We rent out amusement and catering equipment, and our mall and cinema clients keep asking for an unattended popcorn machine. I want a hot-air popcorn vending cabinet dressed as an old street cart, about 120 a year. It pops each cup fresh, without oil, from a choice of two sorts of corn, and adds one of five flavour sachets. Aim for a cup within two minutes and at least 60 sales between refills. We already buy the 1 litre cups (116 mm across the rim, 130 mm high), sachets 38 mm wide and 5 mm thick, a 222 mm square touchscreen, and MDB note and card readers with faces of 72 x 96 and 61 x 80 mm.

These things get pushed about, leaned on and cleaned in a hurry. It has to roll through an 800 x 2100 mm doorway fully dressed, take less than 1.1 m of a client's frontage and stay under 170 kg. It must stand on a 10 degree slope with its service door open. A side shelf and a push handle belong to the look, and each has to take 300 N. Everything the customer uses must lie between 380 and 1220 mm above the floor, for wheelchair users. It runs from a 230 V, 10 A socket and may draw 2000 W. The popping unit, the corn containers and the waste must come out for washing without tools.

A sheet-metal cabinet shop will build it with two fitters. Build cost should stay under 6,000 euros, and there is 25,000 euros for all tooling together, so no press tools or injection moulds.

## Design

**What the brief fixes**

The doorway limits two dimensions. A cart with a shelf and a handle is wide, so it goes through the door end-on: its depth must pass 800 mm and its topper 2100 mm. The socket gives 2300 W and the limit is 2000 W, so the heater gets about 1500 W. Sixty cups nest at a 4.5 mm pitch, which makes a stack of 59 x 4.5 + 130 = 396 mm. The structural cases are 300 N on the shelf's outer edge, 300 N at one end of the handle, and the slope with the door open.

**Gravity does the carrying**

One robot arm could fetch cup, corn and sachet. It would take a large share of the 6,000 euros and sweep the space that the stock needs. I give each task its own small drive and let things fall. Corn sits at the top, cups and sachets below it, then the popper behind the cup bay, with waste and electrics at the bottom. Two short cup stacks on a turret would save height but need another axis; a single stack fits under the top deck at 1252 mm, with its lowest cups hanging through the middle deck at 955 mm.

**A tube frame, because the front is all door**

The whole front opens for loading, so a folded box would have no front wall against racking. I weld a frame of 31.75 mm square steel tube, 1.6 mm thick, with 50.8 mm deep rear posts, and skin it in 1.52 mm sheet. The cabinet is 521 x 436 x 1720 mm. Three decks slide in on runners, so dosers, cup unit and popper are built and tested on the bench.

The sheet parts are laser-cut and folded from a few gauges. At 120 a year that needs no dedicated tools, and it serves the cost aim. Metal that touches food is stainless 304.

**Wheels that don't carry**

Real cart wheels on the front would roll only left and right, so the cart could not be pushed back against a wall. The cart stands on four braked castors rated at 100 kg. On a level floor each carries about 141 / 4 = 35 kg. The 448 and 204 mm spoked wheels are plywood ornaments, bolted to the door and at least 49 mm clear of the floor.

Opening the door, about 21 kg, moves its middle some 250 mm forward. A steel bar of 400 x 127 x 50.8 mm (20 kg) on the floor, 152 mm behind the middle, counters more than half of that.

**Shelf and handle**

The shelf reaches 236 mm from the wall: 300 N x 0.236 m = 71 N m. Its four M5 screws sit 14 mm above the flange's lower edge, so each takes about 1.3 kN if they share evenly, or 89 MPa. One alone would see 356 MPa; even class 08.8, the weakest steel of ISO 7380, bears 0.8 x 640 = 512 MPa. A 6.35 mm bar from post to post behind the skin spreads that. At the handle, someone leaning down on one bracket with 300 N acts 66 mm from the wall. That puts about 690 N into the upper of its two M6 screws, or 34 MPa. That skin has its own backing bar.

**Popping and clearing in one chamber**

Warming 7 l/s with 1500 W raises the air by 1500 / (0.007 x 1.2 x 1005) = 178 K. Expanded to 11 l/s in a 60.3 mm bore, it rises at 3.9 m/s, which stirs kernels and lifts flakes onto a 45 degree chute to the cup. After each portion the heater is off, the gate shuts, and 42 l/s at 14.7 m/s blow out raw kernels and husks. They drop through a comb in the chute into a lidded waste pan. A tipping chamber would also empty itself, but needs a hot moving joint.

The bought bypass blower gives 42 l/s at 3 kPa. The chamber's air passes a filter into a canopy open to the cabinet, so the roof fan cannot suck on the chute. The fan moves about 31 l/s up a square flue, against 53 l/s free flow.

**Measuring corn**

An auger can crush kernels and measures by time. A pocket wheel counts. Each of its six pockets is 24 mm across and 21 mm deep: 9.5 cm3, about 7.5 g. Four heap a cup. Wheel and housing are milled acetal. The corn above presses on the throat with about 1.5 N, which needs a few hundredths of a newton metre; the gearmotor gives 1.5 N m, and backs off from a jammed kernel.

**Dropping one cup**

Suction grippers would need a pump and a lift. Four scroll cams hold the lowest rim, and one turn drops one cup. Between 2.5 mm rims at 4.5 mm pitch there is a 2 mm gap, so the cam's knife is 1.2 mm thick. The cams are sintered nylon, because their ramps would be slow to mill. A toothed belt keeps them in step. The stack weighs 9 N, under 0.1 N m of friction at the cams; the motor gives 0.7 N m.

**Sachets and gate**

Five wire spirals lie in lanes 41.8 mm wide, with 6 mm between turns. Each holds 14 sachets and has a 0.5 N m motor, far above the friction of a few light sachets. The gate uses the same motor: its leaf needs about 0.05 N m, and a current limit of 0.5 N m puts 5 N on a hand at the leaf's far edge and about 20 N close to its pivot.

**The dress**

Seven hollow popcorn clusters form the topper. Injection moulds of this size would break the tooling budget, so they are rotationally moulded in polyethylene, 3 mm thick, each from a two-part mould, with a lamp inside. The litter bin is made the same way. Bezels and signs are laser-cut acrylic; the cornice is mitred aluminium extrusion on a ring cut from plate.

**Power and cables**

Mains enters low at the back through a fused switch and a two-pole door interlock. Popping draws 6.5 A for the heater, 0.4 A for the blower and 0.8 A for the 12 V supply: 7.7 A, or about 1770 W. Mains climbs the right of the back. Most 12 V cables climb further left; most of those for the cup unit and bay pass through ties that hold them off the hot cooker. The door's cables hang in a loop at the hinge.

**Assembly and washing**

Weld and coat the cabinet, bolt it to its plinth, and add the outside dress and the electrics. Then slide in the mid deck, the bay deck, the cooker and the hopper deck. The door follows, on three shoulder-screw hinges, with a locking bar that holds it at three heights. Its ornamental wheels are bolted on last.

For washing, two thumb screws free the cooker, which slides left, down and out. The hoppers lift off their funnels, and the waste pan slides from its lid.

**Check**

- Doorway: met; 551 mm deep, about 700 mm over the outriggers named below, and 2006 mm high.
- Frontage: met; 986 mm of 1100.
- Mass: met at 141 kg of 170 without outriggers, which leaves them 29 kg; to be confirmed on the scales.
- 10 degree slope, door open: to be tested. The margin is small, so the centre of mass with the door open has to be worked out first: it may lie no higher than 167 mm, less its forward offset, divided by tan 10°.
- Customer's reach: met; 589 to 1200 mm, within 380 to 1220.
- Shelf and handle, 300 N: screws met as worked above; the whole mountings to be tested. Without gussets the shelf's 250 x 3.04 mm flange would bend at 184 MPa, near the yield of soft sheet, so the gussets' share must be calculated before that. A 300 N sideways pull on the handle with the brakes on gives 300 x 0.865 = 260 N m, close to the 1383 x 0.203 = 281 N m that tips a free-standing cart. Forward or back, the same pull beats 1383 x 0.167 = 231 N m and tips it: missed, until the outriggers below give 1383 x 0.33 = 456 N m.
- Socket and power: met; 7.7 A and about 1770 W.
- 60 sales: met. There are 70 cups and 70 sachets, and about 2.4 kg of corn above the funnels gives 80 portions of 30 g. A single flavour or sort of corn can run out sooner.
- Two sorts of corn, five flavours, the given cups, screen and readers: met.
- Two minutes: to be tested. Cup, corn and sachet take about 6 s; the rest is for popping and clearing.
- Washing without tools: met for cooker and waste, missed for the corn containers. The hoppers lift out but have no floor, so they are emptied first; the funnels below them and the dosers need a key. Both must get thumb screws, the funnels' on top of the deck, so that each funnel lifts out through the hopper's opening with its doser; that way out has to be tried.
- Build cost and tooling: not costed. Before release the parts, eight moulds and two extrusion dies need quotes, and the two fitters' hours for 120 carts a year need adding up. Separate drives, folded sheet and rotational moulding serve them.

Weak spots; where a change or test is named, they stay open until it is done:
- Free-standing, the cart tips at about 1383 N x 0.167 m / 1.5 m = 154 N pushed at 1.5 m height, with a castor turned inward. That is too little for a cart that gets leaned on: missed. Two M10 threads in the base take floor anchors, and busy sites should use them. Outriggers lower than the 49 mm under the door's wheels, with screw-down feet 0.33 m from the middle, in depth and in width, must raise that push to 1383 x 0.33 / 1.5 = 304 N; they also widen the margin on the slope and keep a 300 N pull at the handle from tipping the cart. Their section, their joint to the base plate between the castors and their room over door sills have still to be worked out.
- If a cup jams and the separator stalls, the belt pulls 140 N and the deck's neck flexes, though it is about 40 mm wide and has a lip under its front edge. I estimate 0.9 mm at the cam, which reaches 2.5 mm under the rim, to be tested. If a cup slips, that lip must be deeper.
- On an uneven floor two diagonal castors can carry about 70 kg each, and 85 kg each at the full 170 kg. Castors rated at 60 kg would be overloaded, so these are rated at 100 kg, with a tread 25 mm wide. They still have to pass a load test.
- A screwed guard with 3 mm slots covers the heater. With the cooker missing, corn would drop onto that guard in air near 200 C. So the heater's relay gets its 12 V through a switch that only the seated cooker closes: the right edge of its plate presses the plunger. The controller reads that switch too, and gives no corn while it is open.
- There is no stop button. The rear switch or the opening door cuts every drive.

The model that follows doesn't have the outriggers yet, nor the thumb screws and the way out for funnels and dosers. All of them must be in it before it is released.

design.py (build123d, millimetres) builds the pieces and their assembly, and ends with product, the parts list, where each made piece names the folder of its shop programs. Its other words: bodies: what moves as one, the first standing still; joins: how the copies of a body hold; joints: a tree, each at 0 in the pose drawn; stops: copies that meet at the end of a range; loops: pins that close a linkage; couples: gears, screws, belts and cables; cables: drawn only; order: each copy with the way it comes from, and how far; show: about six seconds of the product at work; along: threaded on before the wire is fixed; carries: the load of its use; yearly: how many are made in a year; spec: the ratings, loads, sizes and flows of such a product; drives: what moves each axis. Part 1 of 7:

FILE: design.py
"""PopCart: a hot-air popcorn vending cabinet dressed as a street cart.

Cabinet panels and other one-off pieces are drawn about the cabinet's origin (floor, middle of the plan);
turned pieces, tubes and repeated pieces about their own.
"""
import functools
import itertools
import math

from build123d import *


# ---- Stock
SKIN, THIN, PLATE, HEAVY = 1.52, 1.21, 3.04, 6.35  # gauges; a bend's inner radius is one thickness where none is given
POST, REAR_POST, STILE, TUBE_WALL, TUBE_R = 31.75, 50.8, 19.05, 1.6, 3.5  # tube frame
CLEAR = {3: 3.4, 4: 4.5, 5: 5.5, 6: 6.6, 10: 11}  # clearance holes, ISO 273
CLINCH = {3: (4.2, 6.3, 1.5), 4: (5.4, 7.9, 2), 5: (6.4, 8.7, 2), 6: (8.7, 11, 4)}  # self-clinching nuts give sheet its threads: hole, body, height
RIVET_NUTS = {4: (6, 9, 11, 4.5, 4.7), 5: (7, 10, 13, 5.5, 5.6)}  # blind rivet nuts give tubes and mouldings theirs: hole, head, length, thread, neck
NUT_HEAD_T, WELD_GAP = 1, 0.05
STUD_L, STUD_COLLAR, STUD_COLLAR_T, STUD_HOLE, FLANGE_NUT_T = 16, 6.5, 0.8, 7, 5  # M5 weld studs leave no mark on the skin's outside

# ---- Cabinet
WIDTH, DEPTH, HEIGHT = 521, 436, 1720
X, Y = WIDTH / 2, DEPTH / 2
FLOOR_Z, WAIST_Z, BELLY_R = 121, 929, 35  # underside, joint of red and blue, round lower edges
FOOT_Z, BEAD_Z = 160, 1636  # lower end of the door's stiles, top of the header
BEARER_H, REAR_FOOT_L = 38.1, 57  # a sill and two feet carry the posts past the round edges onto the plinth
BEARER_Z, POST_Z = FLOOR_Z + SKIN + BEARER_H / 2, FLOOR_Z + SKIN + BEARER_H
ROOF_Z = BEAD_Z - SKIN
POST_TOP = ROOF_Z - SKIN
OUT_X = X - SKIN  # the posts' outer and inner faces
IN_X = OUT_X - POST
POST_X = OUT_X - POST / 2
FRONT_Y, BACK_Y = -195, Y - SKIN  # door seam
RAIL_Y0, RAIL_Y1 = FRONT_Y + POST, BACK_Y - REAR_POST
RAIL_Y = (RAIL_Y0 + RAIL_Y1) / 2
SILL_Z, LINTEL_Z, RECESS = 938, 1426, 6  # the blue panels' lower and upper edge, and how far they lie back
LOW_RAIL_Z, MID_RAIL_Z, TOP_RAIL_Z = 540, SILL_Z - POST / 2, LINTEL_Z + POST / 2
DECK_X = IN_X - 3  # the decks slide in on runners; their play and the runners' slots take up what the welded frame strays
RUNNER, RUNNER_HALF, RUNNER_SLOT, RUNNER_BOLT_X, RUNNER_BOLTS_Y = (21, 28), (135, 178), (11, 6.5), 214, (20, 115)  # half lengths: on a rail, and from post to post
FLOOR_VENT, VENT_Y, VENT_FRAME, VENT_SCREEN_T = (300, 100), 25, 12, 2  # air comes in through plinth and floor, under an insect screen
BASE_SLOT, BASE_SLOTS = (90, 8), (20, 102, 13, 2)  # their pitches and counts
MESH, MESH_PITCH, FAN_GUARD_T = 1.2, 2.4, 1  # 16 mesh; the weave is drawn as slots
FAN_AT, FAN_PITCH, FAN_HOLE = (160.5, 84.5), 82.5, 88  # the fan under the roof stands over the popper's flue
FLUE, FLUE_WALL, FLUE_GAP = 88.9, 1.2, 3  # through the gap under the fan it airs the cabinet too
ROOF_GLAND = (-190, 150)  # the topper's lead
GROMMETS = {"roof": (14, 10, 1.5, 2), "bay": (8, 5, 1, 1.8), "heater": (10, 7, 1.5, 2)}  # hole, bore, groove, flange

# ---- Plinth and castors
PLINTH_X, PLINTH_Y, PLINTH_Z, PLINTH_BEVEL = 248, 214, 76, 16
PLINTH_BOLT, CASTOR_X, CASTOR_Y = (190, 150), 218, 182
ANCHOR = 10  # two threads between the castors take the site's floor anchors
INLET_AT, INLET_BOOT = (120, 222), (2, 12, 50)  # IEC 60320 C14 in the back panel; its boot's wall, and where that begins and ends behind the panel
BOOT_GRIP = 1.3  # its mouth lies so far inside the panel's cut-out
COUNTERWEIGHT = (400, 127, 50.8)
COUNTERWEIGHT_Y = BACK_Y - 0.5 - COUNTERWEIGHT[1] / 2

# ---- Door as such
STILE_Y = -Y + SKIN + STILE / 2
DOOR_Y = STILE_Y + STILE / 2  # its rear face
DOOR_PANEL_Y = -Y + SKIN + 2 * RECESS
DOOR_LINTEL_Z, DOOR_TOP = 1446, POST_TOP - 1
DOOR_RAILS_Z = (FOOT_Z + STILE / 2 + 4, SILL_Z - STILE / 2, DOOR_LINTEL_Z + STILE / 2, DOOR_TOP - STILE / 2 - 4, 297)
HINGE_X, HINGE_Y, HINGES_Z, DOOR_SWING = -268, -196, (215, 700, 1390), 100  # the axis lies outside the header, so that header and small wheel swing clear
LUG_T, LUG_EYE, LUG_TAIL, LUG_NOSE, HINGE_PIN, WASHER_T = 9.53, 13, 17, 6, 6, 1.6
LUG_BORE = HINGE_PIN + 0.3
PIN_HEAD, PIN_HEAD_T, PIN_L, PIN_THREAD, PIN_NECK, PIN_NUT = 10, 4.5, 25, (5, 9.5), (3.86, 2.4), (10, 7)  # shoulder screws; their nuts come off only with the maker's key
PIN_Z = 1.5 * WASHER_T + LUG_T - PIN_L  # the shoulder's end, from the knuckle's middle
LOCK_AT, LOCK_GRIP, INTERLOCK_AT = (181, 343), 30.2, (196, 205)
INTERLOCK_PLATE, INTERLOCK_ROOF = (20, 26, 22), 42  # its bracket: to the left of it, below and above; the top is folded over it as a drip roof
CRANK_R, CRANK_PIN, CRANK_ANGLE = 22, 5, 45  # the lock's cam lifts a bar, whose three tongues lie behind keepers
BAR_LIFT, CRANK_REACH = 2 * CRANK_R * math.sin(math.radians(CRANK_ANGLE)), CRANK_R * math.cos(math.radians(CRANK_ANGLE))
BAR_X, BAR_Y, BAR_W, BAR_TONGUE_X, TONGUE_H = 203, -184.5, 10, 224.5, 22  # BAR_X: the guides, and the left edge of its spine; BAR_Y: its front face
GUIDES_Z = (DOOR_RAILS_Z[4], DOOR_RAILS_Z[1], DOOR_RAILS_Z[2])
GUIDE_SLOTS = ((8.4, 0.5), (10, 3), (8.6, 3))  # width, and spare stroke at each end: only the end guides steer the bar
LATCHES_Z = (*GUIDES_Z[:2], GUIDES_Z[2] + 35)  # the top keeper clears the hopper deck's wall
KEEPER_X, KEEPER_Y, KEEPER_Z, KEEPER_THROAT, KEEPER_RAMP = IN_X - NUT_HEAD_T - LUG_T, (-194, -158), (-57, 16), -14, 4  # heights from the tongue's middle; the ramp draws the door in
KEEPER_SLOT, KEEPER_BOLT_Y, KEEPER_BOLTS_Z, KEEPER_WASHER_T = (11, 7), -172.5, (-27, -44), 2  # each keeper is set to its tongue, by 3 mm either way
GUIDE_D, GUIDE_NECK, GUIDE_NECK_L, GUIDE_WASHER_T = 12, 8, 3.3, 1.2
GUIDE_L = BAR_Y - DOOR_Y - NUT_HEAD_T
BUMPERS_Z, BUMPER = (420, 1300), (14, 3.5)  # soft sponge: the lock draws the door 1.1 into them with 6 N each
CHECK_SILL_X, CHECK_DOOR_X = -100, -40  # the door's check rope, from the sill to its bottom rail

# ---- Openings in the front: centre, width and height of the opening, its corner radius, width of the bezel
WINDOW = (0, 1334, 406, 144, 25, 19)
SCREEN = (90, 1102, 197, 197, 3, 22.5)
BAY = (85, 688, 198, 198, 22, 18)
PORT = (-168, 886, 104, 54, 7, 9)
BEZEL_T, INLAY_T, BEZEL_EDGE = 6, 3, 3
SCREEN_BODY, SCREEN_T, SCREEN_PITCH = 222, 20, 210
NOTE_AT, NOTE_FACE, NOTE_SLOT = (-152.5, 740), (72, 96), 68  # the slot takes dollar notes, 66.3 x 156
CARD_AT, CARD_FACE, CARD_CUT, CARD_PITCH = (-72.5, 746), (61, 80), (30, 30), (46, 56)
CARD_DEEP, CARD_GLASS = (17, 28), (40, 50)  # the reader is a wedge: its depth below and above
NOTE_PROUD, NOTE_RIM, NOTE_HOOD = 10, 4, 62
NOTE_BODY, NOTE_DEEP, NOTE_FLANGE, NOTE_PITCH = (90, 104), 95, (140, 2), (70, 124)  # the reader's face comes through the door from behind
CASH_BOX, CASH_TOP, CASH_BOLT = (170, 70), 30, (25, 42)  # high and deep

# ---- Gold borders
BORDER_W, BORDER_T, BORDER_NOTCH, BORDER_Z0 = 14, 6, 24, 263
FRONT_BORDER, BORDER_ARC = (-220, 234, 848), (290, 242, 281)  # left, right, top; centre and radius of the sweep round the wheel
SIDE_BORDER_Y, SIDE_BORDER_Z1, LEFT_BORDER_Z1 = 142, 832, 728

# ---- Header, signs and cornice
HEAD_X, HEAD_Y, HEAD_Z0, HEAD_LIP = X + 7, Y + 7, 1456, 40
SCALLOPS, SCALLOP_TOP, SCALLOP_TIP = 6, 1468, 1430
SIGN_Z, SIGN_W, SIGN_H, SIGN_R, SIGN_RIM, SIGN_BAND = 1553, 360, 128, 32, 5, 17
SIGN_DOT, SIGN_PITCH, SIGN_DOTS = 10, 18.5, (16, 4)
SIDE_SIGN_Z, SIDE_SIGN_W, SIDE_SIGN_H, SIDE_SIGN_RIM, SIDE_SIGN_NOTCH, SIDE_SIGN_T = 1562, 334, 112, 11, 24, 10
BEAD_T, BEAD_OUT, BEAD_W = 7.94, 10.5, 55
COVE_Z0, COVE_Z1, COVE_FOOT, COVE_HEAD, COVE_T = BEAD_Z + BEAD_T, 1694, 4.5, 18.5, 3  # out from the header's faces
CROWN_IN, CROWN_FOOT, CROWN_OUT, CROWN_EDGE_Z, CROWN_T = 4.5, 27.5, 40, 1714, 2
CORNICE_BOLT_X, CORNICE_BOLT_Y, CORNICE_BOLTS = 242, 200, (-120, 120)
TRAY_GAP, TRAY_POSTS, TRAY_POST_L, LAMP_THREAD, LAMP_HEAD = 4, (185, 38, 0, -12), 45, 16, 6  # the topper's tray; warm air leaves round its edge
TRAY_Z = ROOF_Z + TRAY_POST_L + PLATE

# ---- Topper: the lobes (x, y, z, radius) of seven hollow kernels; the last lobe named stands on the tray.
KERNELS = {
    "front": [(100, -131, 1816, 32), (-6, -160, 1807, 98), (106, -162, 1755, 56)],
    "front left": [(-182, -185, 1838, 64), (-257, -121, 1781, 46), (-216, -121, 1728, 33), (-204, -86, 1805, 93), (-163, -169, 1755, 61)],
    "front right": [(230, -106, 1796, 64), (206, -156, 1801, 51), (279, -127, 1774, 23), (216, -138, 1748, 52)],
    "top right": [(147, -18, 1905, 77), (120, -101, 1913, 68), (109, -47, 1962, 44), (73, -53, 1906, 54), (180, 15, 1930, 42), (109, -17, 1828, 79)],
    "top left": [(-33, 45, 1918, 71), (-96, -26, 1923, 49), (-64, -25, 1951, 35), (-56, -30, 1883, 51), (-26, 18, 1812, 50)],
    "rear left": [(-216, 166, 1806, 46), (-166, 116, 1816, 97), (-204, 140, 1750, 61)],
    "rear right": [(252, 188, 1802, 32), (197, 122, 1842, 80), (201, 118, 1782, 82)],
}
KERNEL_PULL = dict(zip(KERNELS, (92, 26, 169, 166, 137, 54, 138)))  # the way its mould opens, from x
KERNEL_BLEND, BLEND_SUNK = 14, 0.2
ROTO_WALL, ROTO_R, NUT_HOLE = 3, 6, RIVET_NUTS[4][0]  # rotational mouldings
STALK_D, STALK_BORE, STALK_PCD, STALK_Z = 62, 18, 36, TRAY_Z + NUT_HEAD_T  # the lamp's housing

# ---- Awnings, handle and shelf
AWNING_W, AWNING_SCALLOPS, AWNING_SCALLOP = 310, 8, 15
AWNING = [(0, 1357), (0, 1318, 12), (46, 1228, 420), (120, 1162)]  # out from the panel, height, bend radius
AWNING_RAIL_H, AWNING_RAIL_PLAY = 12, 1  # a red rail from post to post clamps each awning's head
AWNING_SCREWS, AWNING_SCREW_Z = (-116, 0, 116), AWNING[0][1] - AWNING_RAIL_H / 2  # they hold the rail from inside
GRIP_X, GRIP_Z, BRACKET_Y, BRACKET_T, BRACKET_Z = 327, 865, 147, 19.05, (873, 913)
BRACKET_BOLTS, GRIP_ROD, BALL_D, BALL_HOLE, BALL_L, BALL_THREAD = (883, 898), 12, 32, 20, 28, 14
ROPE_D, ROPE_STRAND, ROPE_STRANDS, ROPE_LEAD, ROPE_COLLAR = 23, 8.4, 6, 150, 14
SHELF_Z, SHELF_R, SHELF_OUT, SHELF_BOLTS, SHELF_BOLT_Z = 852, 195, 41, (-105, -35, 35, 105), 826
GUSSET_Y, GUSSET = 70, (160, 36)  # under the shelf
SHELF_BACKING, HANDLE_BACKING = (800, 850), (866, MID_RAIL_Z - POST / 2)  # bars from post to post
VALANCE_Z, VALANCE_SCALLOPS, VALANCE_SCALLOP = 794, 11, 13
SLOT_X, SLOT, SLOT_RIM = -308, (40, 130, 12), 8
LITTER_Z, LITTER_R, LITTER_BOLT = (655, 810), (85, 172), (70, 780)
LITTER_MOUTH = (-52, 220, 76)  # middle, length and width

# ---- Ornamental wheels: centre, radius of tyre, rim and bore, depth of the tyre, then back plate, spokes and hub
LARGE = dict(x=264, z=273, tyre=224, rim=203, bore=186, deep=44, front=-270, plate=9.53, spoke=11, spoke_t=25, hub=65, nose=52, hub_t=33, flange=8, blend=6, cap=26, bolt=10, bolt_l=50, seat=16)
SMALL = dict(x=-213, z=160, tyre=102, rim=92, bore=84, deep=29, front=-252, plate=6.35, spoke=6, spoke_t=18, hub=29, nose=23, hub_t=21, flange=4, blend=3, cap=12, bolt=6, bolt_l=30, seat=6)
SPOKES, SPOKE_ANGLE, CAP_T, TYRE_EDGE = 8, 28, 3, 4
DOWEL, DOWEL_L, DOWEL_HOLE, DOWEL_POINT = 6, 36, 38, 1.8  # through the large rim into each spoke, under the tyre

# ---- Decks
BAY_DECK_Z, MID_DECK_Z, HOPPER_DECK_Z = 560, 955, 1252  # top faces
BAY_DECK_Y, MID_DECK_Y, HOPPER_DECK_Y = 172, 165, 38  # rear edges
DECK_FRONT, DECK_NOTCH_X, DECK_RIM, DECK_SILL = -174, 180, 15, 8  # room for the lock's bar; the bay deck's rim is lowest at the front, under the bay's apron
DECK_RIB_Y, DECK_RIB_H, HOPPER_LIP, HOPPER_NOTCH_X = 4, 25, 28, 193  # a rib across the mid deck, and a lip along the hopper deck's front, carry their loads to the runners
DECK_NECK_X = -6  # the mid deck reaches under the sachet chute, so that the front left cam stands on a wide neck

# ---- Cups, bay and separator
CUP_X, CUP_Y = 92, -119  # a cup lands and is filled under the stack
CUP_RIM, CUP_TOP, CUP_BASE, CUP_H, CUP_ROLL, CUP_PAPER, CUPS = 116, 110, 90, 130, 2.5, 0.35, 70
CUP_TAPER = (CUP_TOP - CUP_BASE) / 2 / (CUP_H - CUP_ROLL)
CUP_PITCH = round(CUP_PAPER / CUP_TAPER, 1)  # of nested cups: 4.5
SEAT_T, SEAT_R, SEAT_H = 0.91, (40, 47, 54), 7  # a low funnel centres the cup as it lands
CUP_HOLE, BAY_FLOOR_Z, BAY_ROOF_Z, BAY_BACK_Y, BAY_HALF = 121, 581, 800, -54, 104
BAY_GLAND, BAY_TIES_X, BAY_TIE_Y = (BAY[0] + BAY_HALF - 12, FRONT_Y + 5), (45, 135), -198  # ties keep the cables on its roof out of the cups' way
BAY_MOUTH_Y, BAY_FLOOR_Y = -Y + SKIN + 1, -211
APRON = [(-166, BAY_DECK_Z + DECK_SILL + 1), (BAY_MOUTH_Y, 574), (BAY_MOUTH_Y, 587.5)]  # y and z: under the floor's front it leads spills back into the deck
BAY_FOOT, BAY_BOLTS_Y, WASTE_PIPE, WASTE_PIPE_L = 18, (-150, -85), 101.6, 150
WASTE_Z, WASTE_AT, DRAIN_AT = BAY_DECK_Z - SKIN - WASTE_PIPE_L, (CUP_X, -57.5), (CUP_X, CUP_Y + 2)  # WASTE_Z: the pipes' feet, and the underside of the bin's lid
WASTE_BIN, BIN_RIM, BIN_TAPER = (162, 265, 200), (12, 2), 10  # gastronorm pan GN 1/4, EN 631
BIN_PLAY, BIN_CHANNEL, BIN_LIP, BIN_STOP = 1, 3, 9, 8  # it hangs by its rim in the lid's hems
BIN_VENT, BIN_VENTS, BIN_VENTS_Y = (54, 1.5), (60, 3.5, 2, 17), 28  # narrower than a hull; their pitches and counts
SHELF_OF_CAM_Z = 924  # the lowest rim of the stack lies here
CAM_PITCH, CAM_CORE, CAM_R, CAM_KNIFE, CAM_PUSH, CAM_Z = 110, 18.5, 22.3, 1.2, 12, (907, 930)
CAM_SEAT, CAM_SHAFT, CAM_PIN, CAM_PIN_L, CAM_PIN_Z = 10, 8, 3, 24, 913
CAM_FLAT, CAM_FLAT_L = 0.5, 19  # for the pulley's screw, square to the pin: at rest all four flats look away from the stack
MAGNET, MAGNET_TURN, HOME_X, HOME_BRACKET = (6, 3), 225, 10, (36, 52)  # a Hall switch finds the cams' place of rest
BUSH_D, BUSH_L, BUSH_FLANGE, BUSH_FLANGE_T = 12, 8, 16, 2
CARRIER_D, CARRIER_L, CARRIER_PILOT, CARRIER_PILOT_L, CARRIER_PCD = 31, 18, 18, 4, 25
CARRIER_Z = MID_DECK_Z - SKIN - CARRIER_L
PULLEY_Z = CARRIER_Z + CARRIER_L + CARRIER_PILOT_L + BUSH_FLANGE_T + 0.2
BELT_W, BELT_T, BELT_LENGTH, BELT_TAKE_UP = 9, 1.2, 579, 3  # HTD 3M, five pulleys of 30 teeth; the motor slides in slots
SEPARATOR_AT = (CUP_X + 100, CUP_Y)
IDLERS, IDLER_D, IDLER_W, IDLER_AXLE, IDLER_AXLE_L = [(CUP_X + 82.5, CUP_Y + s * 31.5) for s in (-1, 1)], 16, 11, 8, 24.5  # they keep six teeth and more in mesh on every pulley
MAGAZINE_HALF, MAGAZINE_Z, MAGAZINE_LEG, MAGAZINE_BOLT = 60.5, (988, 1238), 20, (69, 11)
HATCH_WALL, HATCH_BOLTS = (57, -124), ((160, -160), (200, -150))

# ---- Hoppers and dosers
HOPPERS_X, HOPPER_Y, HOPPER, HOPPER_T, HOPPER_R = (-133, -24), -75, (106, 180, 110), 3, 6
HOPPER_Z, HOPPER_PLAY = HOPPER_DECK_Z - SKIN, 0.5  # they stand loose in the deck, on their stainless funnels, and lift out for washing
FILLS = (84, 98)  # depth of the kernels above the funnel
LID_T, LID_SEAL_T, LID_SINK, LID_OVER, LID_PLUG_T = 9, 4, 1.1, 2, 6  # the lid's weight squeezes its soft foam by LID_SINK
DOSER_OFF, DOSER_SIDE, DOSER_BOLT = (0, 32), 98, 41  # the wheel's axis, from the hopper's middle
DOSER_FLOOR, DOSER_D, DOSER_T, DOSER_PLAY, DOSER_HUB = 9.5, 84, 21, 0.5, 12.7
WIPER, WIPER_T, WIPER_SEAT, WIPER_LIP = (93, 93, 38), 2, 1.7, 9  # the cover squeezes it into its seat
DOSER_PILOT, DOSER_SINK, DOSER_BORE = 12.3, 6.9, (6.1, 2.55)  # the gearhead's boss, its screws' countersinks, its 6 mm D-shaft
POCKETS, POCKET_D, POCKET_R, OUTLET_D = 6, 24, 27, 26  # a pocket of 9.5 cm3 holds 7.5 g: four heap the cup, a whole turn gives 45 g
THROAT_H, THROAT_MOUTH, THROAT_BOLT, FUNNEL_BRIM = 66, (50, 24), (35, 99), (2, 5)
SHUTTER_W, SHUTTER_Y, SHUTTER_TAB, SHUTTER_TRAVEL = 56, (-62, 14), 14, 26  # drawn forward it shuts the throat, and the doser can be taken off under a full hopper
THROAT_AT = (DOSER_OFF[0], DOSER_OFF[1] - POCKET_R)
DOSER_H = DOSER_FLOOR + DOSER_T + DOSER_PLAY + WIPER_SEAT
THROAT_Z = HOPPER_DECK_Z - SKIN - THROAT_H
DOSER_Z = THROAT_Z - DOSER_H
SLIDE_Y, SLIDE_WIDE, SLIDE_LIP, SLIDE_WALL, SLIDE_ANGLE = -30.5, (-160, -6), 36, 32, 55  # kernels slide along its left wall up to a friction of 0.44
SLIDE_RISE = 0.8  # its floor clears the feed tube's lip
FEED_AT, FEED_TUBE, FEED_Z, FEED_BOLT = (CUP_X, 105), 44.45, (946, 964), (14, 32)  # straight over the chamber; FEED_Z: its foot and its mouth's lower lip
FEED_SLEEVE = (12, 1)  # length and wall: it bridges the cooker's headroom, and gives as that slides in
FEED_SLOT, FLAP, FLAP_T = 38, (40, 3.5, 50), 0.5  # the mouth is five kernels wide and high; its flap: width, free edge and root

# ---- Popper
# Popping: 1500 W warm 7 l/s by 178 K. At 3.9 m/s the hot air stirs the kernels and lifts each flake onto the chute, down which it slides into the cup.
# The hood stays at the room's pressure, so the air in the chute stands still: the chamber's 11 l/s leave through screen and filter into a canopy that is open to the cabinet.
# There the fan takes them with 20 l/s of cabinet air, at 65 C, and can't suck on the hood. The screen drops 4 Pa, too little to hold a flake.
# Clearing, with the heater off and the gate shut: 42 l/s rise at 14.7 m/s, where a raw kernel floats at 12. Kernels and husks drop through the comb at the chute's foot into the lidded bin,
# with 8 l/s of the air; 27 l/s pass the filter, which keeps the chaff out of the flue.
(POPPER_X, POPPER_Y), POPPER_Z = FEED_AT, 703  # the stand's top
STAND_HALF, STAND_DEEP, STAND_FOOT, STAND_BOLT = 82, 62, 22, (94, 45)
BLOWER_D, BLOWER_W, BLOWER_OFF, BLOWER_Z, BLOWER_WALL = 130, 50, 43, 629, 3  # its axis lies along x, BLOWER_OFF in front of the outlet
BLOWER_MOTOR, BLOWER_PORT, BLOWER_NECK, BLOWER_FLANGE, BLOWER_FLANGE_T, BLOWER_BOLT = (110, 50), 48, 25, 116, 5, 48
GASKET_T, GASKET_FREE, FILTER_D, FILTER_L, FILTER_NECK = 1.7, 2, 76, 90, 15
BLOWER_TOP = POPPER_Z - SKIN - GASKET_T - BLOWER_Z  # its flange's face, from its axis
JACKET_D, JACKET_WALL, JACKET_Z = 114.3, 1.7, (POPPER_Z, 776)
HEATER_Z, HEATER_H, HEATER_D, HEATER_TABS, HEATER_POST = 722, 38, 106, 110, 8  # its three spring tabs take up what the tube's bore strays
HEATER_LEAD_D, HEATER_LEAD_UP, PROBE_Z = GROMMETS["heater"][0], 12, 768
DIFFUSER_D, DIFFUSER_T, FINS, FIN_H = 92, 0.91, 10, 7
SHIELD_D, SHIELD_SLOTS, SHIELD_SLOT, SHIELD_SLOT_R, SHIELD_Z = 110.4, 48, (15, 3), 44, HEATER_Z + HEATER_H  # the heater's guard; its middle is whole, and catches what falls from the chamber
JACKET_FLANGE, COOKER_PLATE, COOKER_BOLT, COOKER_Z = (130, 111.5), (62, 78), 68, JACKET_Z[1] + PLATE  # with its two thumb screws eased, the cooker slides out to the left
COOKER_SWITCH = (-50, COOKER_Z + SKIN / 2)  # y from the popper's axis, and height: the right edge of the seated cooker's plate presses its plunger
CHAMBER_D, CHAMBER_WALL = 63.5, 1.6
AIR_SLOTS, AIR_SLOT_W, AIR_SLOT_PITCH, AIR_SLOT_R = 11, 3, 5, 29  # narrower than a kernel
HOOD_HALF, HOOD_TOP, HOOD_BACK, HOOD_BROW, HOOD_MOUTH = 35, 940, 144, -36, (-47.5, 801)  # 10 mm under the feed's screws
LID_BOLTS_Y, LID_BOLT_Z = (-15, 100), HOOD_TOP - 11
SPOUT_Z, SPOUT_ANGLE, SPOUT_SILL_Z = 746.5, 45, 736  # the chute's floor at the mouth; flakes leave it at 1.1 m/s and fly 30 mm, and the cup's mouth begins 11 to 17 mm away
SPOUT_FALL = math.tan(math.radians(SPOUT_ANGLE))
COMB_SLOTS, COMB_SLOT, COMB_PITCH, COMB_L, COMB_TIE = 6, 8.5, 11.5, 43, 3  # a bar across the foot ties its teeth
SCREEN_SLOT, SCREEN_SLOT_PITCH, SCREEN_Y, SCREEN_ROWS = (3, 40), 5, -29, ((866, 16), (911, 25))  # SCREEN_Y: the first slots; each row's height and count
VENT_BOX, CANOPY_X, CANOPY_WINDOW = (146, -34, 133, 832), 204, (46, 80)  # the box's right wall, front, back and floor
VENT_FILTER, VENT_FILTER_FRAME, VENT_FILTER_BOLT = (160, 100, 4), (18, 6), 71
VENT_FILTER_AT = (VENT_BOX[0] - THIN, (VENT_BOX[1] + VENT_BOX[2]) / 2, (VENT_BOX[3] + HOOD_TOP) / 2)
HUSK_PIPE, HUSK_Y = (76.2, 38.1), -30
GATE_AT, GATE_Y, GATE_SWING, GATE_LAP = (150, 722), -50, 80, 5  # its pivot and its rear face; it is open only while a cup is filled

# ---- Sachet rack
LANES, LANE_PITCH, RACK_X0, RACK_Y, RACK_Z, DIVIDER_H = 5, 43, -216, (-140, -2), 979, 62
RACK_X1 = RACK_X0 + LANES * LANE_PITCH
SPIRAL_R, SPIRAL_WIRE, SPIRAL_PITCH, SPIRAL_TURNS = 16.75, 2.5, 8.5, 15  # 14 sachets a lane; the last turn ends past the tray's edge
LANE_Z = RACK_Z + SPIRAL_R + SPIRAL_WIRE / 2 + 0.5
LANES_X = [RACK_X0 + (k + 0.5) * LANE_PITCH for k in range(LANES)]
LANE_HUB_BOSS, LANE_HUB_BOSS_L, LANE_HUB_L, LANE_HUB_GAP, LANE_SHAFT, LANE_BOLT = 12, 7, 13, 2.5, 4, 8.5
RACK_EDGE, RACK_FOOT, RACK_BOLTS_Y, POCKET_Z, POCKET_X1, POCKET_TOP = 5, 28, (-95, -25), 857, -114, RACK_Z - 5
BAFFLE_TOP, BAFFLE_TIP = POCKET_TOP - 2, (-167, 925)  # y and z: the baffle falls at 60 degrees to a slot along the pocket's back, and roofs the port
GATE_MOTOR_Y = GATE_Y + SKIN + LANE_HUB_GAP + LANE_HUB_L  # the gate has a lane's motor and hub

# ---- Electrics
PANEL_Z, PANEL_HALF, PANEL_STUDS = (182, 505), 204, [(s * x, z) for x, z in ((170, 193), (115, 494)) for s in (-1, 1)]  # the electrical tray hangs on studs
PANEL_Y = BACK_Y - STUD_COLLAR_T - FLANGE_NUT_T - PLATE  # its face
BOARD, BOARD_T, BOARD_HOLE, BOARD_INSET, BOARD_AT, BOARD_LIFT = (200, 130), 1.6, 3.2, 5, (-85, 410), 10
SUPPLY_AT, RELAY_AT, TERMINALS_AT, EARTH_AT = (-105, 268), (75, 420), (110, 310), (188, 385)
WAYS, WAY_PITCH, TERMINAL_BOLT = 8, 10.4, 48
STANDOFF_HOLE, FLOOR_EARTH, STAND_EARTH, DOOR_EARTH_Z = 4.2, (195, -25), (45, 620), 600
TIE_RING, TIE_UP, LOOM_Z, DOOR_TIE, MAINS_X, WALL_TIES_Y = 14, 10.5, 440, (-140, 500), (139, 157, 175), (70, -50)  # cable ties, and the mains' ways up the back
COOKER_TIES_X, COOKER_TIES_Z = (-55, 185), BAY_ROOF_Z + 16  # two ties on the back panel keep the 12 V cables off the cooker's hot plate
GUARD_POSTS, GUARD_POST_L, GUARD_T = (192, (215, 487)), 45, 2
SENSOR_PITCH, BAY_SENSORS_AT, DROP_SENSOR_AT = 22, ((CUP_Y, 640), (-85, 778)), (-157.5, 14)  # for the cup, and for a hand at the gate; DROP_SENSOR_AT: y, and how far up the sachet chute's slope
LED_BAR, DOOR_LOOM_X, RISER_X, RISER_Y, RISER_PITCH = (160, 10, 6), 12, -190, 184, 9
MOTORS = ("doser B", "doser A", *[f"lane {k + 1}" for k in range(LANES)], "separator")
PLUGS = {**{name: (20.5 * (k - 3.5) + math.copysign(4, k - 3.5), 56) for k, name in enumerate(MOTORS)},  # on the controller board
         "fan": (-92, 28), "lights": (-92, 12), "bay": (-92, -2), "door": (-92, -20), "mdb": (-90, -40), "supply": (-66, -57), "blower": (46, -56), "heater": (66, -56),
         "gate": (92, 24), "cooker": (92, 14), "drop": (92, 4), "probe": (92, -8), "cup": (92, -20), "hand": (92, -32), "home": (92, -44)}

# ---- 37 mm spur gearmotor with encoder
GEARMOTOR_D = 37  # gearbox diameter
GEARMOTOR_GEARS = 26.5  # gearbox length
GEARMOTOR_CAN = 34.5  # motor diameter
GEARMOTOR_CAN_L = 30.8  # motor length behind the gearbox
GEARMOTOR_OFF = 7  # shaft from the gearbox's middle
GEARMOTOR_SHAFT = 6  # shaft diameter
GEARMOTOR_FLAT = 5.5  # shaft over its flat
GEARMOTOR_SHAFT_L = 21  # shaft's end from the front
GEARMOTOR_FLAT_L = 12  # length of the flat
GEARMOTOR_BOSS = 12  # boss round the shaft, diameter
GEARMOTOR_BOSS_H = 6  # boss height
GEARMOTOR_RING = 31  # circle of the six M3 threads, diameter
GEARMOTOR_ENCODER = 13  # length of the encoder, 0 without

# ---- Swivel castor, 55 mm wheel, M10 stem, brake
CASTOR_D = 55  # wheel diameter
CASTOR_W = 25  # tread width
CASTOR_H = PLINTH_Z  # height from the floor to the head's top
CASTOR_OFF = 15  # axle's distance from the swivel axis
CASTOR_HEAD = 36  # swivel head diameter
CASTOR_CUP = 4  # height of the head's fixed cup
CASTOR_T = 2  # sheet thickness of the fork
CASTOR_KING = 12  # diameter of the king pin
CASTOR_STEM = 10  # stem diameter, 0 for a bolt hole
CASTOR_STEML = 15  # stem length above the head, 0 for a bolt hole
CASTOR_HUB = 28  # room between the fork's legs, the hub's length
CASTOR_AXLE = 6  # axle diameter
CASTOR_BRAKE = 1  # 1 with a brake pedal, 0 without
CASTOR_REACH = 40  # the pedal's reach behind the swivel axis

# ---- Cam lock 19 x 30
LOCK_D = 19  # barrel's thread
LOCK_FLAT = 16  # barrel across its two flats
LOCK_L = 30  # barrel length under the head
LOCK_HEAD = 23  # head diameter
LOCK_HEADH = 2.5  # head height
LOCK_PLUG = 13  # plug diameter
LOCK_AF = 22  # nut across flats
LOCK_NUT = 3  # nut thickness
LOCK_DOOR = 2  # door thickness that the nut is drawn for
LOCK_CAM = 28  # cam length from the plug's axis
LOCK_CAMW = 16  # cam width
LOCK_CAMT = 2  # cam thickness
LOCK_SCREW = 8  # cam screw's head, across flats
LOCK_KEYW = 7.5  # key blade width
LOCK_KEYL = 16  # key blade length in the plug

# ---- Pulley HTD 3M, 30 teeth
PULLEY_TEETH = 30  # teeth
PULLEY_OD = 27.89  # diameter over the teeth
PULLEY_DEPTH = 1.28  # groove depth
PULLEY_TOP = 2  # groove width at the mouth
PULLEY_BOT = 1.84  # groove width at the bottom
PULLEY_ROUND = 0.88  # groove corner radius
PULLEY_FACE = 10.3  # width between the flanges
PULLEY_FD = 32  # flange diameter
PULLEY_FT = 1.2  # flange thickness
PULLEY_HUB = 20  # hub diameter
PULLEY_HUBL = 7.5  # hub length
PULLEY_L = 20.2  # length overall
PULLEY_SCREW = 4  # set screw thread
PULLEY_SCREWL = 5  # set screw length
PULLEY_SOCKET = 2  # hexagon key across flats

# ---- Enclosed supply 12 V 150 W
SUPPLY_L = 159  # length
SUPPLY_W = 97  # width
SUPPLY_H = 30  # height
SUPPLY_TAPPED = [[-58.5, -38.5], [-58.5, 38.5], [58.5, -38.5], [58.5, 38.5]]  # threaded holes in the base, x and y
SUPPLY_THREAD = 3  # their thread
SUPPLY_SCREW_IN = 2  # how deep a screw may enter the base
SUPPLY_ENDS = 7  # screw terminals
SUPPLY_PITCH = 9.5  # terminals, centre to centre
SUPPLY_STEP = 17  # length of the terminals' end
SUPPLY_VENTS = [16, 10]  # ventilation holes along and across
SUPPLY_VENT_X = -8.5  # middle of the ventilation holes
SUPPLY_FAN = []  # fan diameter; none if it cools by itself

# ---- Solid state relay 25 A
RELAY_L = 60  # length
RELAY_W = 45  # width
RELAY_H = 23  # height
RELAY_BASE = 3  # metal base's thickness
RELAY_PITCH = 47.6  # between the two mounting holes
RELAY_HOLE = 4.5  # mounting hole, and slot at the other end
RELAY_TY = 12.7  # terminals, from the middle line
RELAY_M1 = 4  # mains terminal screws, M
RELAY_M2 = 3  # control terminal screws, M

# ---- C14 inlet with switch and fuse
INLET_W = 50  # overall width
INLET_H = 51.5  # overall height
INLET_CORE = 31  # width of the flange without its screw lugs
INLET_T = 3  # flange thickness
INLET_CUT_W = 27.5  # cut-out width
INLET_CUT_H = 47.5  # cut-out height
INLET_CUT_R = 2  # largest corner radius of the cut-out
INLET_LUGS = [-20, 20]  # screws from the middle, along x; none if it snaps in
INLET_SCREW = 3.4  # screw hole, countersunk for M3
INLET_CLIPS = []  # sides with a snap, -1 and 1; none if it is screwed
INLET_PANEL = 5  # panel thickness (snap-in: exact, screwed: the most)
INLET_INLET_Y = -13.5  # middle of the inlet from the middle of the cut-out
INLET_FUSE_Y = [0.3]  # middle of the fuse drawer; none without a fuse
INLET_SWITCH_Y = 14  # middle of the switch
INLET_TILT = 9  # the rocker's tilt to either side
INLET_BEHIND = 24  # depth of the body behind the panel's outside
INLET_TAB = 4.8  # tab width, 0.8 thick
INLET_TAB_L = 8  # tab length

# ---- Axial fan 92 mm
AXIAL_S = 92  # side of the square frame
AXIAL_T = 38  # depth of the frame
AXIAL_P = 82.5  # pitch of the four screw holes
AXIAL_HOLE = 4.3  # screw hole
AXIAL_FL = 4  # thickness of each of the two flanges
AXIAL_BORE = 88.2  # air duct's inner diameter
AXIAL_HUB = 37  # rotor hub's diameter
AXIAL_BLADES = 7  # blades
AXIAL_ARMS = 4  # struts that hold the motor
AXIAL_ARM = 3  # depth of the struts
AXIAL_WIRE = 1.4  # lead's outer diameter


# ---------------------------------------------------------------- Drawing aids
UP, DOWN = (Align.CENTER, Align.CENTER, Align.MIN), (Align.CENTER, Align.CENTER, Align.MAX)
CUT, BOTH = Mode.SUBTRACT, (-1, 1)


def level(z):
    """Sketch plane with x and y; it extrudes upward."""
    return Plane.XY.offset(z)


def front(y):
    """Sketch plane with x and z; it extrudes toward the front."""
    return Plane.XZ.offset(-y)


def side(x):
    """Sketch plane with y and z; it extrudes to the right."""
    return Plane.YZ.offset(x)


def seat(point, way):
    """The place of a screw whose head bears at the point and looks that way."""
    return Plane(point, z_dir=way).location


def corners(dx, dy, x=0, y=0):
    return [(x + a * dx, y + b * dy) for a in BOTH for b in BOTH]


def ring(r, count, start=0, x=0, y=0):
    return [(x + r * math.cos(t), y + r * math.sin(t)) for t in (math.radians(start + 360 * k / count) for k in range(count))]


def rect(x0, x1, y0, y1, r=0, mode=Mode.ADD):
    with Locations(((x0 + x1) / 2, (y0 + y1) / 2)):
        RectangleRounded(abs(x1 - x0), abs(y1 - y0), r, mode=mode) if r else Rectangle(abs(x1 - x0), abs(y1 - y0), mode=mode)


def pane(x, y, w, h, r=0, mode=Mode.ADD):
    rect(x - w / 2, x + w / 2, y - h / 2, y + h / 2, r, mode)


def holes(points, d, mode=CUT):
    with Locations(*points):
        Circle(d / 2, mode=mode)


def block(x0, x1, y0, y1, z0, z1, mode=Mode.ADD):
    with Locations(((x0 + x1) / 2, (y0 + y1) / 2, (z0 + z1) / 2)):
        Box(abs(x1 - x0), abs(y1 - y0), abs(z1 - z0), mode=mode)


def disc(d, z0, z1, mode=Mode.ADD):
    with Locations((0, 0, min(z0, z1))):
        Cylinder(d / 2, abs(z1 - z0), align=UP, mode=mode)


def drill(seats, d, depth):
    with Locations(*seats):
        Cylinder(d / 2, depth, align=DOWN, mode=CUT)


def turned(points, mode=Mode.ADD):
    """Revolves an outline of (radius, z) about z."""
    with BuildSketch(Plane.XZ) as outline:
        Polygon(*points, align=None)
    revolve(outline.sketch, Axis.Z, mode=mode)


def strip(points, t):
    """The section of a folded sheet. The points run along one face, with the metal on the left; a third number is that bend's inner radius."""
    at = [Vector(p[0], p[1]) for p in points]
    ways = [(b - a).normalized() for a, b in zip(at, at[1:])]
    left = [Vector(-w.Y, w.X) for w in ways]
    edges, ends = [], []
    for off in (0, t):
        start = last = at[0] + left[0] * off
        for k in range(1, len(at) - 1):
            turn = math.atan2(ways[k - 1].cross(ways[k]).Z, ways[k - 1].dot(ways[k]))
            inner, sense = points[k][2] if len(points[k]) > 2 else t, math.copysign(1, turn)
            r = inner + t if turn > 0 else inner
            centre = at[k] - ways[k - 1] * r * math.tan(abs(turn) / 2) + left[k - 1] * r * sense
            a, m, b = (centre - n * (r * sense - off) for n in (left[k - 1], (left[k - 1] + left[k]).normalized(), left[k]))
            edges += [Edge.make_line(last, a), Edge.make_three_point_arc(a, m, b)]
            last = b
        edges.append(Edge.make_line(last, at[-1] + left[-1] * off))
        ends.append((start, at[-1] + left[-1] * off))
    return Face(Wire(edges + [Edge.make_line(a, b) for a, b in zip(*ends)]))


def flange(a, b, out, up, length, t, angle=90, flare=(0, 0), r=None):
    """Bends a leg up from the edge a-b of a sheet, which ends looking out and has its metal toward up.
    flare lengthens the leg's far edge at a and b. Returns that edge, for the next bend."""
    a, b, out, up, r = Vector(a), Vector(b), Vector(out).normalized(), Vector(up).normalized(), r or t
    along, turn = (b - a).normalized(), math.radians(angle)
    out2, up2 = out * math.cos(turn) + up * math.sin(turn), up * math.cos(turn) - out * math.sin(turn)
    revolve(Face(Wire.make_polygon([a, b, b + up * t, a + up * t])), Axis(a + up * (r + t), out.cross(up)), angle)
    a, b = (p + (up - up2) * (r + t) for p in (a, b))
    a2, b2 = a + out2 * length - along * flare[0], b + out2 * length + along * flare[1]
    extrude(Face(Wire.make_polygon([a, b, b2, a2])), t, dir=up2)
    return a2, b2, out2, up2


def notched(x0, x1, y0, y1, r, inset=0, mode=Mode.ADD):
    """A panel with a quarter circle out of each corner."""
    with BuildSketch(mode=Mode.PRIVATE) as outline:
        rect(x0 + inset, x1 - inset, y0 + inset, y1 - inset)
        holes([(x, y) for x in (x0, x1) for y in (y0, y1)], 2 * (r + inset))
    add(outline.sketch, mode=mode)


def tube(plane, w, h, length, wall=TUBE_WALL, r=TUBE_R):
    with BuildSketch(plane) as section:
        RectangleRounded(w, h, r)
        RectangleRounded(w - 2 * wall, h - 2 * wall, r - wall, mode=CUT)
    extrude(section.sketch, length)


def pocket_outline():
    x0, x1 = RACK_X0 - RACK_EDGE, RACK_X1 + RACK_EDGE
    return [(x1, POCKET_TOP), (POCKET_X1, POCKET_Z), (x0, POCKET_Z), (x0, POCKET_TOP)]


def behind(seats, grip):
    """The places of the nuts on the far face of what those screws clamp."""
    return [place * Pos(0, 0, -grip) * Rot(180, 0, 0) for place in seats]


def flat(seats):
    return [tuple(s.position)[:2] for s in seats]


# ---------------------------------------------------------------- Where the fasteners sit
Z_UP, Z_DOWN, FORE, AFT = (0, 0, 1), (0, 0, -1), (0, -1, 0), (0, 1, 0)
SENSOR_ENDS = [s * SENSOR_PITCH / 2 for s in BOTH]
PLINTH_SCREWS, COUNTERWEIGHT_SCREWS = ([seat((a * PLINTH_BOLT[0], b * PLINTH_BOLT[1], FLOOR_Z + SKIN + up), Z_UP) for a in BOTH] for b, up in ((-1, 0), (1, COUNTERWEIGHT[2])))
INLET = Plane((INLET_AT[0], Y, INLET_AT[1]), x_dir=(-1, 0, 0), z_dir=AFT).location
INLET_SCREWS = [INLET * Pos(x, 0, INLET_T) for x in INLET_LUGS]
CORNICE_SCREWS = [seat((x, y, COVE_Z0), Z_UP) for x, y in [(s * CORNICE_BOLT_X, y) for s in BOTH for y in CORNICE_BOLTS] + [(x, CORNICE_BOLT_Y) for x in CORNICE_BOLTS]]
TRAY_SCREWS = [seat((x, y, POST_TOP), Z_DOWN) for x, y in corners(*TRAY_POSTS)]
STALKS = [lobes[-1][:2] for lobes in KERNELS.values()]
TOPPER_SCREWS = [seat((*p, TRAY_Z - PLATE), Z_DOWN) for x, y in STALKS for p in ring(STALK_PCD / 2, 2, 0, x, y)]
FAN_HOLES = corners(FAN_PITCH / 2, FAN_PITCH / 2)
FAN_SCREWS = [seat((FAN_AT[0] + x, FAN_AT[1] + y, ROOF_Z + FAN_GUARD_T), Z_UP) for x, y in FAN_HOLES]
VENT_SCREEN = [v + 2 * VENT_FRAME for v in FLOOR_VENT]
VENT_SCREEN_HOLES = corners(*[(v + VENT_FRAME) / 2 for v in FLOOR_VENT])
VENT_SCREEN_SCREWS = [seat((x, VENT_Y + y, FLOOR_Z + SKIN + VENT_SCREEN_T), Z_UP) for x, y in VENT_SCREEN_HOLES]
AWNING_BOLTS = [seat((s * (OUT_X - RECESS - SKIN), RAIL_Y + y, AWNING_SCREW_Z), (-s, 0, 0)) for s in BOTH for y in AWNING_SCREWS]
HANDLE_SCREWS = [seat((OUT_X - HEAVY, s * (BRACKET_Y + BRACKET_T / 2), z), (-1, 0, 0)) for s in BOTH for z in BRACKET_BOLTS]
SHELF_SCREWS = [seat((HEAVY - OUT_X, y, SHELF_BOLT_Z), (1, 0, 0)) for y in SHELF_BOLTS]
LITTER_SCREWS = [seat((-OUT_X, s * LITTER_BOLT[0], LITTER_BOLT[1]), (1, 0, 0)) for s in BOTH]
SCREEN_SCREWS = [seat((x, DOOR_PANEL_Y + SKIN + 2, z), AFT) for x, z in corners(SCREEN_PITCH / 2, SCREEN_PITCH / 2, *SCREEN[:2])]

NOTE_STUDS, READER_SCREWS = ([seat((x, -Y + SKIN, z), AFT) for x, z in corners(pitch[0] / 2, pitch[1] / 2, *at)] for at, pitch in ((NOTE_AT, NOTE_PITCH), (CARD_AT, CARD_PITCH)))
CASH_SCREWS = [seat((NOTE_AT[0] + s * CASH_BOLT[0], -Y + NOTE_DEEP + 2, NOTE_AT[1] + CASH_BOLT[1]), AFT) for s in BOTH]
GUIDE_SEATS = [seat((BAR_X, DOOR_Y, z), AFT) for z in GUIDES_Z]
KEEPER_SEATS = [seat((IN_X, KEEPER_BOLT_Y, z + down), (-1, 0, 0)) for z in LATCHES_Z for down in KEEPER_BOLTS_Z]
INTERLOCK_SCREWS = [seat((INTERLOCK_AT[0], -Y + LOCK_GRIP - PLATE, INTERLOCK_AT[1] + s * 15), FORE) for s in BOTH]
NEAR, FAR = RUNNER_BOLTS_Y
BAY_DECK_SCREWS, MID_DECK_SCREWS, HOPPER_DECK_SCREWS = ([seat((s * RUNNER_BOLT_X, y, z - 2 * SKIN), Z_DOWN) for s, side_ys in zip(BOTH, ys) for y in side_ys] for z, ys in (
    (BAY_DECK_Z, [(-FAR, FAR)] * 2), (MID_DECK_Z, [(NEAR, FAR), (-FAR, FAR)]), (HOPPER_DECK_Z, [(-FAR, NEAR)] * 2)))
TRAY_STUDS = [seat((x, BACK_Y, z), FORE) for x, z in PANEL_STUDS]
LINER_SCREWS = [seat((BAY[0] + s * (BAY_HALF + BAY_FOOT - 7), y, BAY_DECK_Z + THIN), Z_UP) for s in BOTH for y in BAY_BOLTS_Y]
BAY_SENSOR_SCREWS = [seat((BAY[0] + BAY_HALF, y, z + d), (-1, 0, 0)) for y, z in BAY_SENSORS_AT for d in SENSOR_ENDS]
POCKET_SLOPE = Vector(RACK_X1 + RACK_EDGE - POCKET_X1, 0, POCKET_TOP - POCKET_Z).normalized()
DROP_EYE = Plane(Vector(POCKET_X1, DROP_SENSOR_AT[0], POCKET_Z) + POCKET_SLOPE * DROP_SENSOR_AT[1], x_dir=AFT, z_dir=POCKET_SLOPE.cross(Vector(AFT))).location  # looks across every lane's fall
DROP_SENSOR_SCREWS = [DROP_EYE * Pos(d, 0) for d in SENSOR_ENDS]
HOME_Y = CUP_Y + CAM_PITCH / 2
HOME_SCREWS = [seat((HOME_X + SKIN, HOME_Y + d, CAM_PIN_Z), (1, 0, 0)) for d in SENSOR_ENDS]
STAND_SCREWS = [seat((x, y, BAY_DECK_Z + SKIN), Z_UP) for x, y in corners(*STAND_BOLT, POPPER_X, POPPER_Y)]
BLOWER_HOLES = corners(BLOWER_BOLT, BLOWER_BOLT)
BLOWER_SCREWS = [seat((POPPER_X + x, POPPER_Y + y, POPPER_Z), Z_UP) for x, y in BLOWER_HOLES]
HEATER_WAYS = ring(1, 3, 30)
HEATER_SCREWS = [seat((POPPER_X + a * JACKET_D / 2, POPPER_Y + b * JACKET_D / 2, HEATER_Z + HEATER_H - 8), (a, b, 0)) for a, b in HEATER_WAYS]
COOKER_SCREWS = [seat((POPPER_X, POPPER_Y + s * COOKER_BOLT, COOKER_Z + SKIN), Z_UP) for s in BOTH]
COOKER_SWITCH_AT = Plane((POPPER_X + STAND_HALF + SKIN, POPPER_Y + COOKER_SWITCH[0], COOKER_SWITCH[1]), x_dir=Z_UP, z_dir=(-1, 0, 0)).location
COOKER_SWITCH_SCREWS = [seat((POPPER_X + STAND_HALF, POPPER_Y + COOKER_SWITCH[0], COOKER_SWITCH[1] + d), (-1, 0, 0)) for d in SENSOR_ENDS]
LID_SCREWS = [seat((POPPER_X - HOOD_HALF - 2 * THIN, y, LID_BOLT_Z), (-1, 0, 0)) for y in LID_BOLTS_Y]
VENT_FILTER_SCREWS = [seat(Vector(VENT_FILTER_AT) + (-VENT_FILTER[2], s * VENT_FILTER_BOLT, 0), (-1, 0, 0)) for s in BOTH]
GATE_SCREWS = [seat((GATE_AT[0], GATE_MOTOR_Y - SKIN, GATE_AT[1] + s * LANE_BOLT), FORE) for s in BOTH]
IDLER_SCREWS = [seat((x, y, MID_DECK_Z + IDLER_AXLE_L), Z_UP) for x, y in IDLERS]
CAMS = [(x, y, math.degrees(math.atan2(CUP_Y - y, CUP_X - x))) for x, y in corners(CAM_PITCH / 2, CAM_PITCH / 2, CUP_X, CUP_Y)]
CARRIER_SCREWS = [seat((*p, MID_DECK_Z), Z_UP) for x, y, turn in CAMS for p in ring(CARRIER_PCD / 2, 2, turn + 90, x, y)]
GEARHEAD_THREADS = ring(GEARMOTOR_RING / 2, 6, 30, 0, -GEARMOTOR_OFF)  # six M3 on the 37 mm gearhead's face
GEAR_MOTOR_HOLES = GEARHEAD_THREADS[::2]
SEPARATOR = Pos(*SEPARATOR_AT) * Rot(0, 0, -90)
SEPARATOR_SCREWS = [SEPARATOR * Pos(x, y, MID_DECK_Z) for x, y in GEARHEAD_THREADS[3::2]]  # the two that a key reaches past the pulley
MAGAZINE_SCREWS = [seat((x, y, MID_DECK_Z + SKIN), Z_UP) for x, y in corners(*MAGAZINE_BOLT, CUP_X, CUP_Y)]
FEED_SCREWS = [seat((FEED_AT[0] + s * FEED_BOLT[0], FEED_AT[1] + FEED_BOLT[1], MID_DECK_Z + SKIN), Z_UP) for s in BOTH]
SLIDE_SIN, SLIDE_COS = math.sin(math.radians(SLIDE_ANGLE)), math.cos(math.radians(SLIDE_ANGLE))
FEED_MOUTH = Plane((FEED_AT[0], FEED_AT[1] - FEED_TUBE / 2, FEED_Z[1]), x_dir=(1, 0, 0), z_dir=(0, -SLIDE_COS, SLIDE_SIN))  # square to the kernel chute
SLIDE = Plane(FEED_MOUTH.from_local_coords((0, SLIDE_RISE)), x_dir=(1, 0, 0), z_dir=FEED_MOUTH.y_dir)  # the chute's underside; y runs downhill
RACK_SCREWS = [seat((x, y, MID_DECK_Z - SKIN), Z_DOWN) for x in (RACK_X0 + 16, RACK_X1 - 16) for y in RACK_BOLTS_Y]
LANE_SCREWS = [seat((x, RACK_Y[1] - SKIN, LANE_Z + s * LANE_BOLT), FORE) for x in LANES_X for s in BOTH]
DOSERS = [(x + DOSER_OFF[0], HOPPER_Y + DOSER_OFF[1]) for x in HOPPERS_X]
DOSER_MOTOR_SCREWS = [seat((x + a, y + b, DOSER_Z + DOSER_FLOOR - 0.1), Z_UP) for x, y in DOSERS for a, b in GEAR_MOTOR_HOLES]
DOSER_SCREWS = [seat((*p, DOSER_Z), Z_DOWN) for x, y in DOSERS for p in corners(DOSER_BOLT, DOSER_BOLT, x, y)]
THROAT_SCREWS = [seat((*p, HOPPER_DECK_Z - SKIN - THIN), Z_DOWN) for x in HOPPERS_X for p in corners(*THROAT_BOLT, x, HOPPER_Y)]
HATCH_SCREWS = [seat((x, y, HOPPER_DECK_Z + THIN), Z_UP) for x, y in HATCH_BOLTS]
BOARD_HOLES = [(a * (BOARD[0] / 2 - BOARD_INSET), b * (BOARD[1] / 2 - BOARD_INSET)) for a in (-1, 0, 1) for b in BOTH]
BOARD_Y = PANEL_Y + PLATE - BOARD_LIFT
BOARD_POSTS = [seat((BOARD_AT[0] + x, PANEL_Y + PLATE, BOARD_AT[1] + z), FORE) for x, z in BOARD_HOLES]
BOARD_SCREWS = [seat((BOARD_AT[0] + x, BOARD_Y - BOARD_T, BOARD_AT[1] + z), FORE) for x, z in BOARD_HOLES]
SUPPLY_HOLES = corners(58.5, 38.5)
SUPPLY_SCREWS = [seat((SUPPLY_AT[0] + x, PANEL_Y + PLATE, SUPPLY_AT[1] + z), AFT) for x, z in SUPPLY_HOLES]
RELAY_SCREWS = [seat((RELAY_AT[0] + s * RELAY_PITCH / 2, PANEL_Y - RELAY_BASE, RELAY_AT[1]), FORE) for s in BOTH]
TERMINAL_SCREWS = [seat((TERMINALS_AT[0] + s * TERMINAL_BOLT, PANEL_Y - 4, TERMINALS_AT[1]), FORE) for s in BOTH]
TAG_T = 0.8
EARTH_TAGS = [Plane(at, x_dir=lead, z_dir=way).location for at, lead, way in (  # tray, floor, popper stand, door
    ((EARTH_AT[0], PANEL_Y, EARTH_AT[1]), Z_DOWN, FORE), ((*FLOOR_EARTH, FLOOR_Z + SKIN), AFT, Z_UP),
    ((POPPER_X - STAND_HALF, POPPER_Y + STAND_EARTH[0], STAND_EARTH[1]), AFT, (-1, 0, 0)), ((NUT_HEAD_T - IN_X, STILE_Y, DOOR_EARTH_Z), Z_DOWN, (1, 0, 0)))]
EARTH_SCREWS = [place * Pos(0, 0, TAG_T) for place in EARTH_TAGS]
CHECK_EYES = [Plane((CHECK_SILL_X, FRONT_Y + POST / 2, POST_Z + NUT_HEAD_T), x_dir=(-1, 0, 0), z_dir=Z_UP).location, Plane((CHECK_DOOR_X, DOOR_Y + NUT_HEAD_T, DOOR_RAILS_Z[0]), x_dir=(-1, 0, 0), z_dir=AFT).location]
CHECK_SCREWS = [place * Pos(0, 0, 2 * TAG_T) for place in CHECK_EYES]
GUARD_HOLES = [(s * GUARD_POSTS[0], z) for s in BOTH for z in GUARD_POSTS[1]]
GUARD_SCREWS = [seat((x, PANEL_Y - GUARD_POST_L - GUARD_T, z), FORE) for x, z in GUARD_HOLES]
GUARD_SEATS = [seat((x, PANEL_Y, z), FORE) for x, z in GUARD_HOLES]
TRAY_SEATS = [seat((x, y, TRAY_Z - PLATE), Z_DOWN) for x, y in corners(*TRAY_POSTS)]
CLINCH_NUTS = {  # the sheet's copy: the nuts' name, their thread and their places
    "Plinth-1": ("Plinth nut", 6, behind(PLINTH_SCREWS, SKIN + PLATE) + behind(COUNTERWEIGHT_SCREWS, COUNTERWEIGHT[2] + SKIN + PLATE)),
    "Lower shell-1": ("Floor nut", 4, behind(EARTH_TAGS[1:2], SKIN) + behind(VENT_SCREEN_SCREWS, VENT_SCREEN_T + SKIN)),
    "Back panel-1": ("Inlet nut", 3, behind(INLET_SCREWS, INLET_T + SKIN)),
    "Roof-1": ("Roof nut", 4, behind(CORNICE_SCREWS, BEAD_T + 2 * SKIN)),
    "Front panel-1": ("Front panel nut", 4, behind(SCREEN_SCREWS, 2 + SKIN)),
    "Topper tray-1": ("Topper tray nut", 4, behind(TRAY_SEATS, PLATE)),
    "Shelf-1": ("Shelf nut", 5, behind(SHELF_SCREWS, HEAVY + SKIN + PLATE)),
    "Bay deck-1": ("Bay deck nut", 4, behind(LINER_SCREWS, THIN + SKIN) + behind(STAND_SCREWS, 2 * SKIN)),
    "Popper stand-1": ("Stand nut", 4, behind(EARTH_TAGS[2:3], SKIN)),
    "Jacket flange-1": ("Cooker nut", 4, behind(COOKER_SCREWS, SKIN + PLATE)),
    "Hood side-1": ("Hood nut", 4, behind(LID_SCREWS, 2 * THIN)),
    "Vent box-1": ("Filter nut", 4, behind(VENT_FILTER_SCREWS, VENT_FILTER[2] + THIN)),
    "Mid deck-1": ("Mid deck nut", 4, behind(MAGAZINE_SCREWS + FEED_SCREWS, 2 * SKIN)),
    "Sachet tray-1": ("Sachet tray nut", 4, behind(RACK_SCREWS, 2 * SKIN)),
    "Hopper deck-1": ("Hopper deck nut", 4, behind(THROAT_SCREWS + HATCH_SCREWS, THIN + SKIN)),
    "Doser cover-1": ("Doser A nut", 4, behind(DOSER_SCREWS[:4], DOSER_H + PLATE)),
    "Doser cover-2": ("Doser B nut", 4, behind(DOSER_SCREWS[4:], DOSER_H + PLATE)),
    "Electrical tray-1": ("Electrical tray nut", 4, behind(RELAY_SCREWS, 3 + PLATE) + behind(TERMINAL_SCREWS, 4 + PLATE) + behind(EARTH_TAGS[:1] + GUARD_SEATS, PLATE)),
}
DECK_NUTS = {  # the decks' M5 clinch nuts, for the runners' and the idlers' screws
    "Bay deck-1": ("Bay runner nut", 5, behind(BAY_DECK_SCREWS, 2 * SKIN)),
    "Mid deck-1": ("Mid runner nut", 5, behind(MID_DECK_SCREWS, 2 * SKIN) + behind(IDLER_SCREWS, IDLER_AXLE_L + SKIN)),
    "Hopper deck-1": ("Hopper runner nut", 5, behind(HOPPER_DECK_SCREWS, 2 * SKIN)),
}
ALL_NUTS = [*CLINCH_NUTS.items(), *DECK_NUTS.items()]
SILL_NUT, *DOOR_NUTS = [place * Pos(0, 0, -NUT_HEAD_T) for place in (CHECK_EYES[0], EARTH_TAGS[3], CHECK_EYES[1])]
M3_HOLE, M4_HOLE, M5_HOLE, M6_HOLE = (hole for hole, _, _ in CLINCH.values())
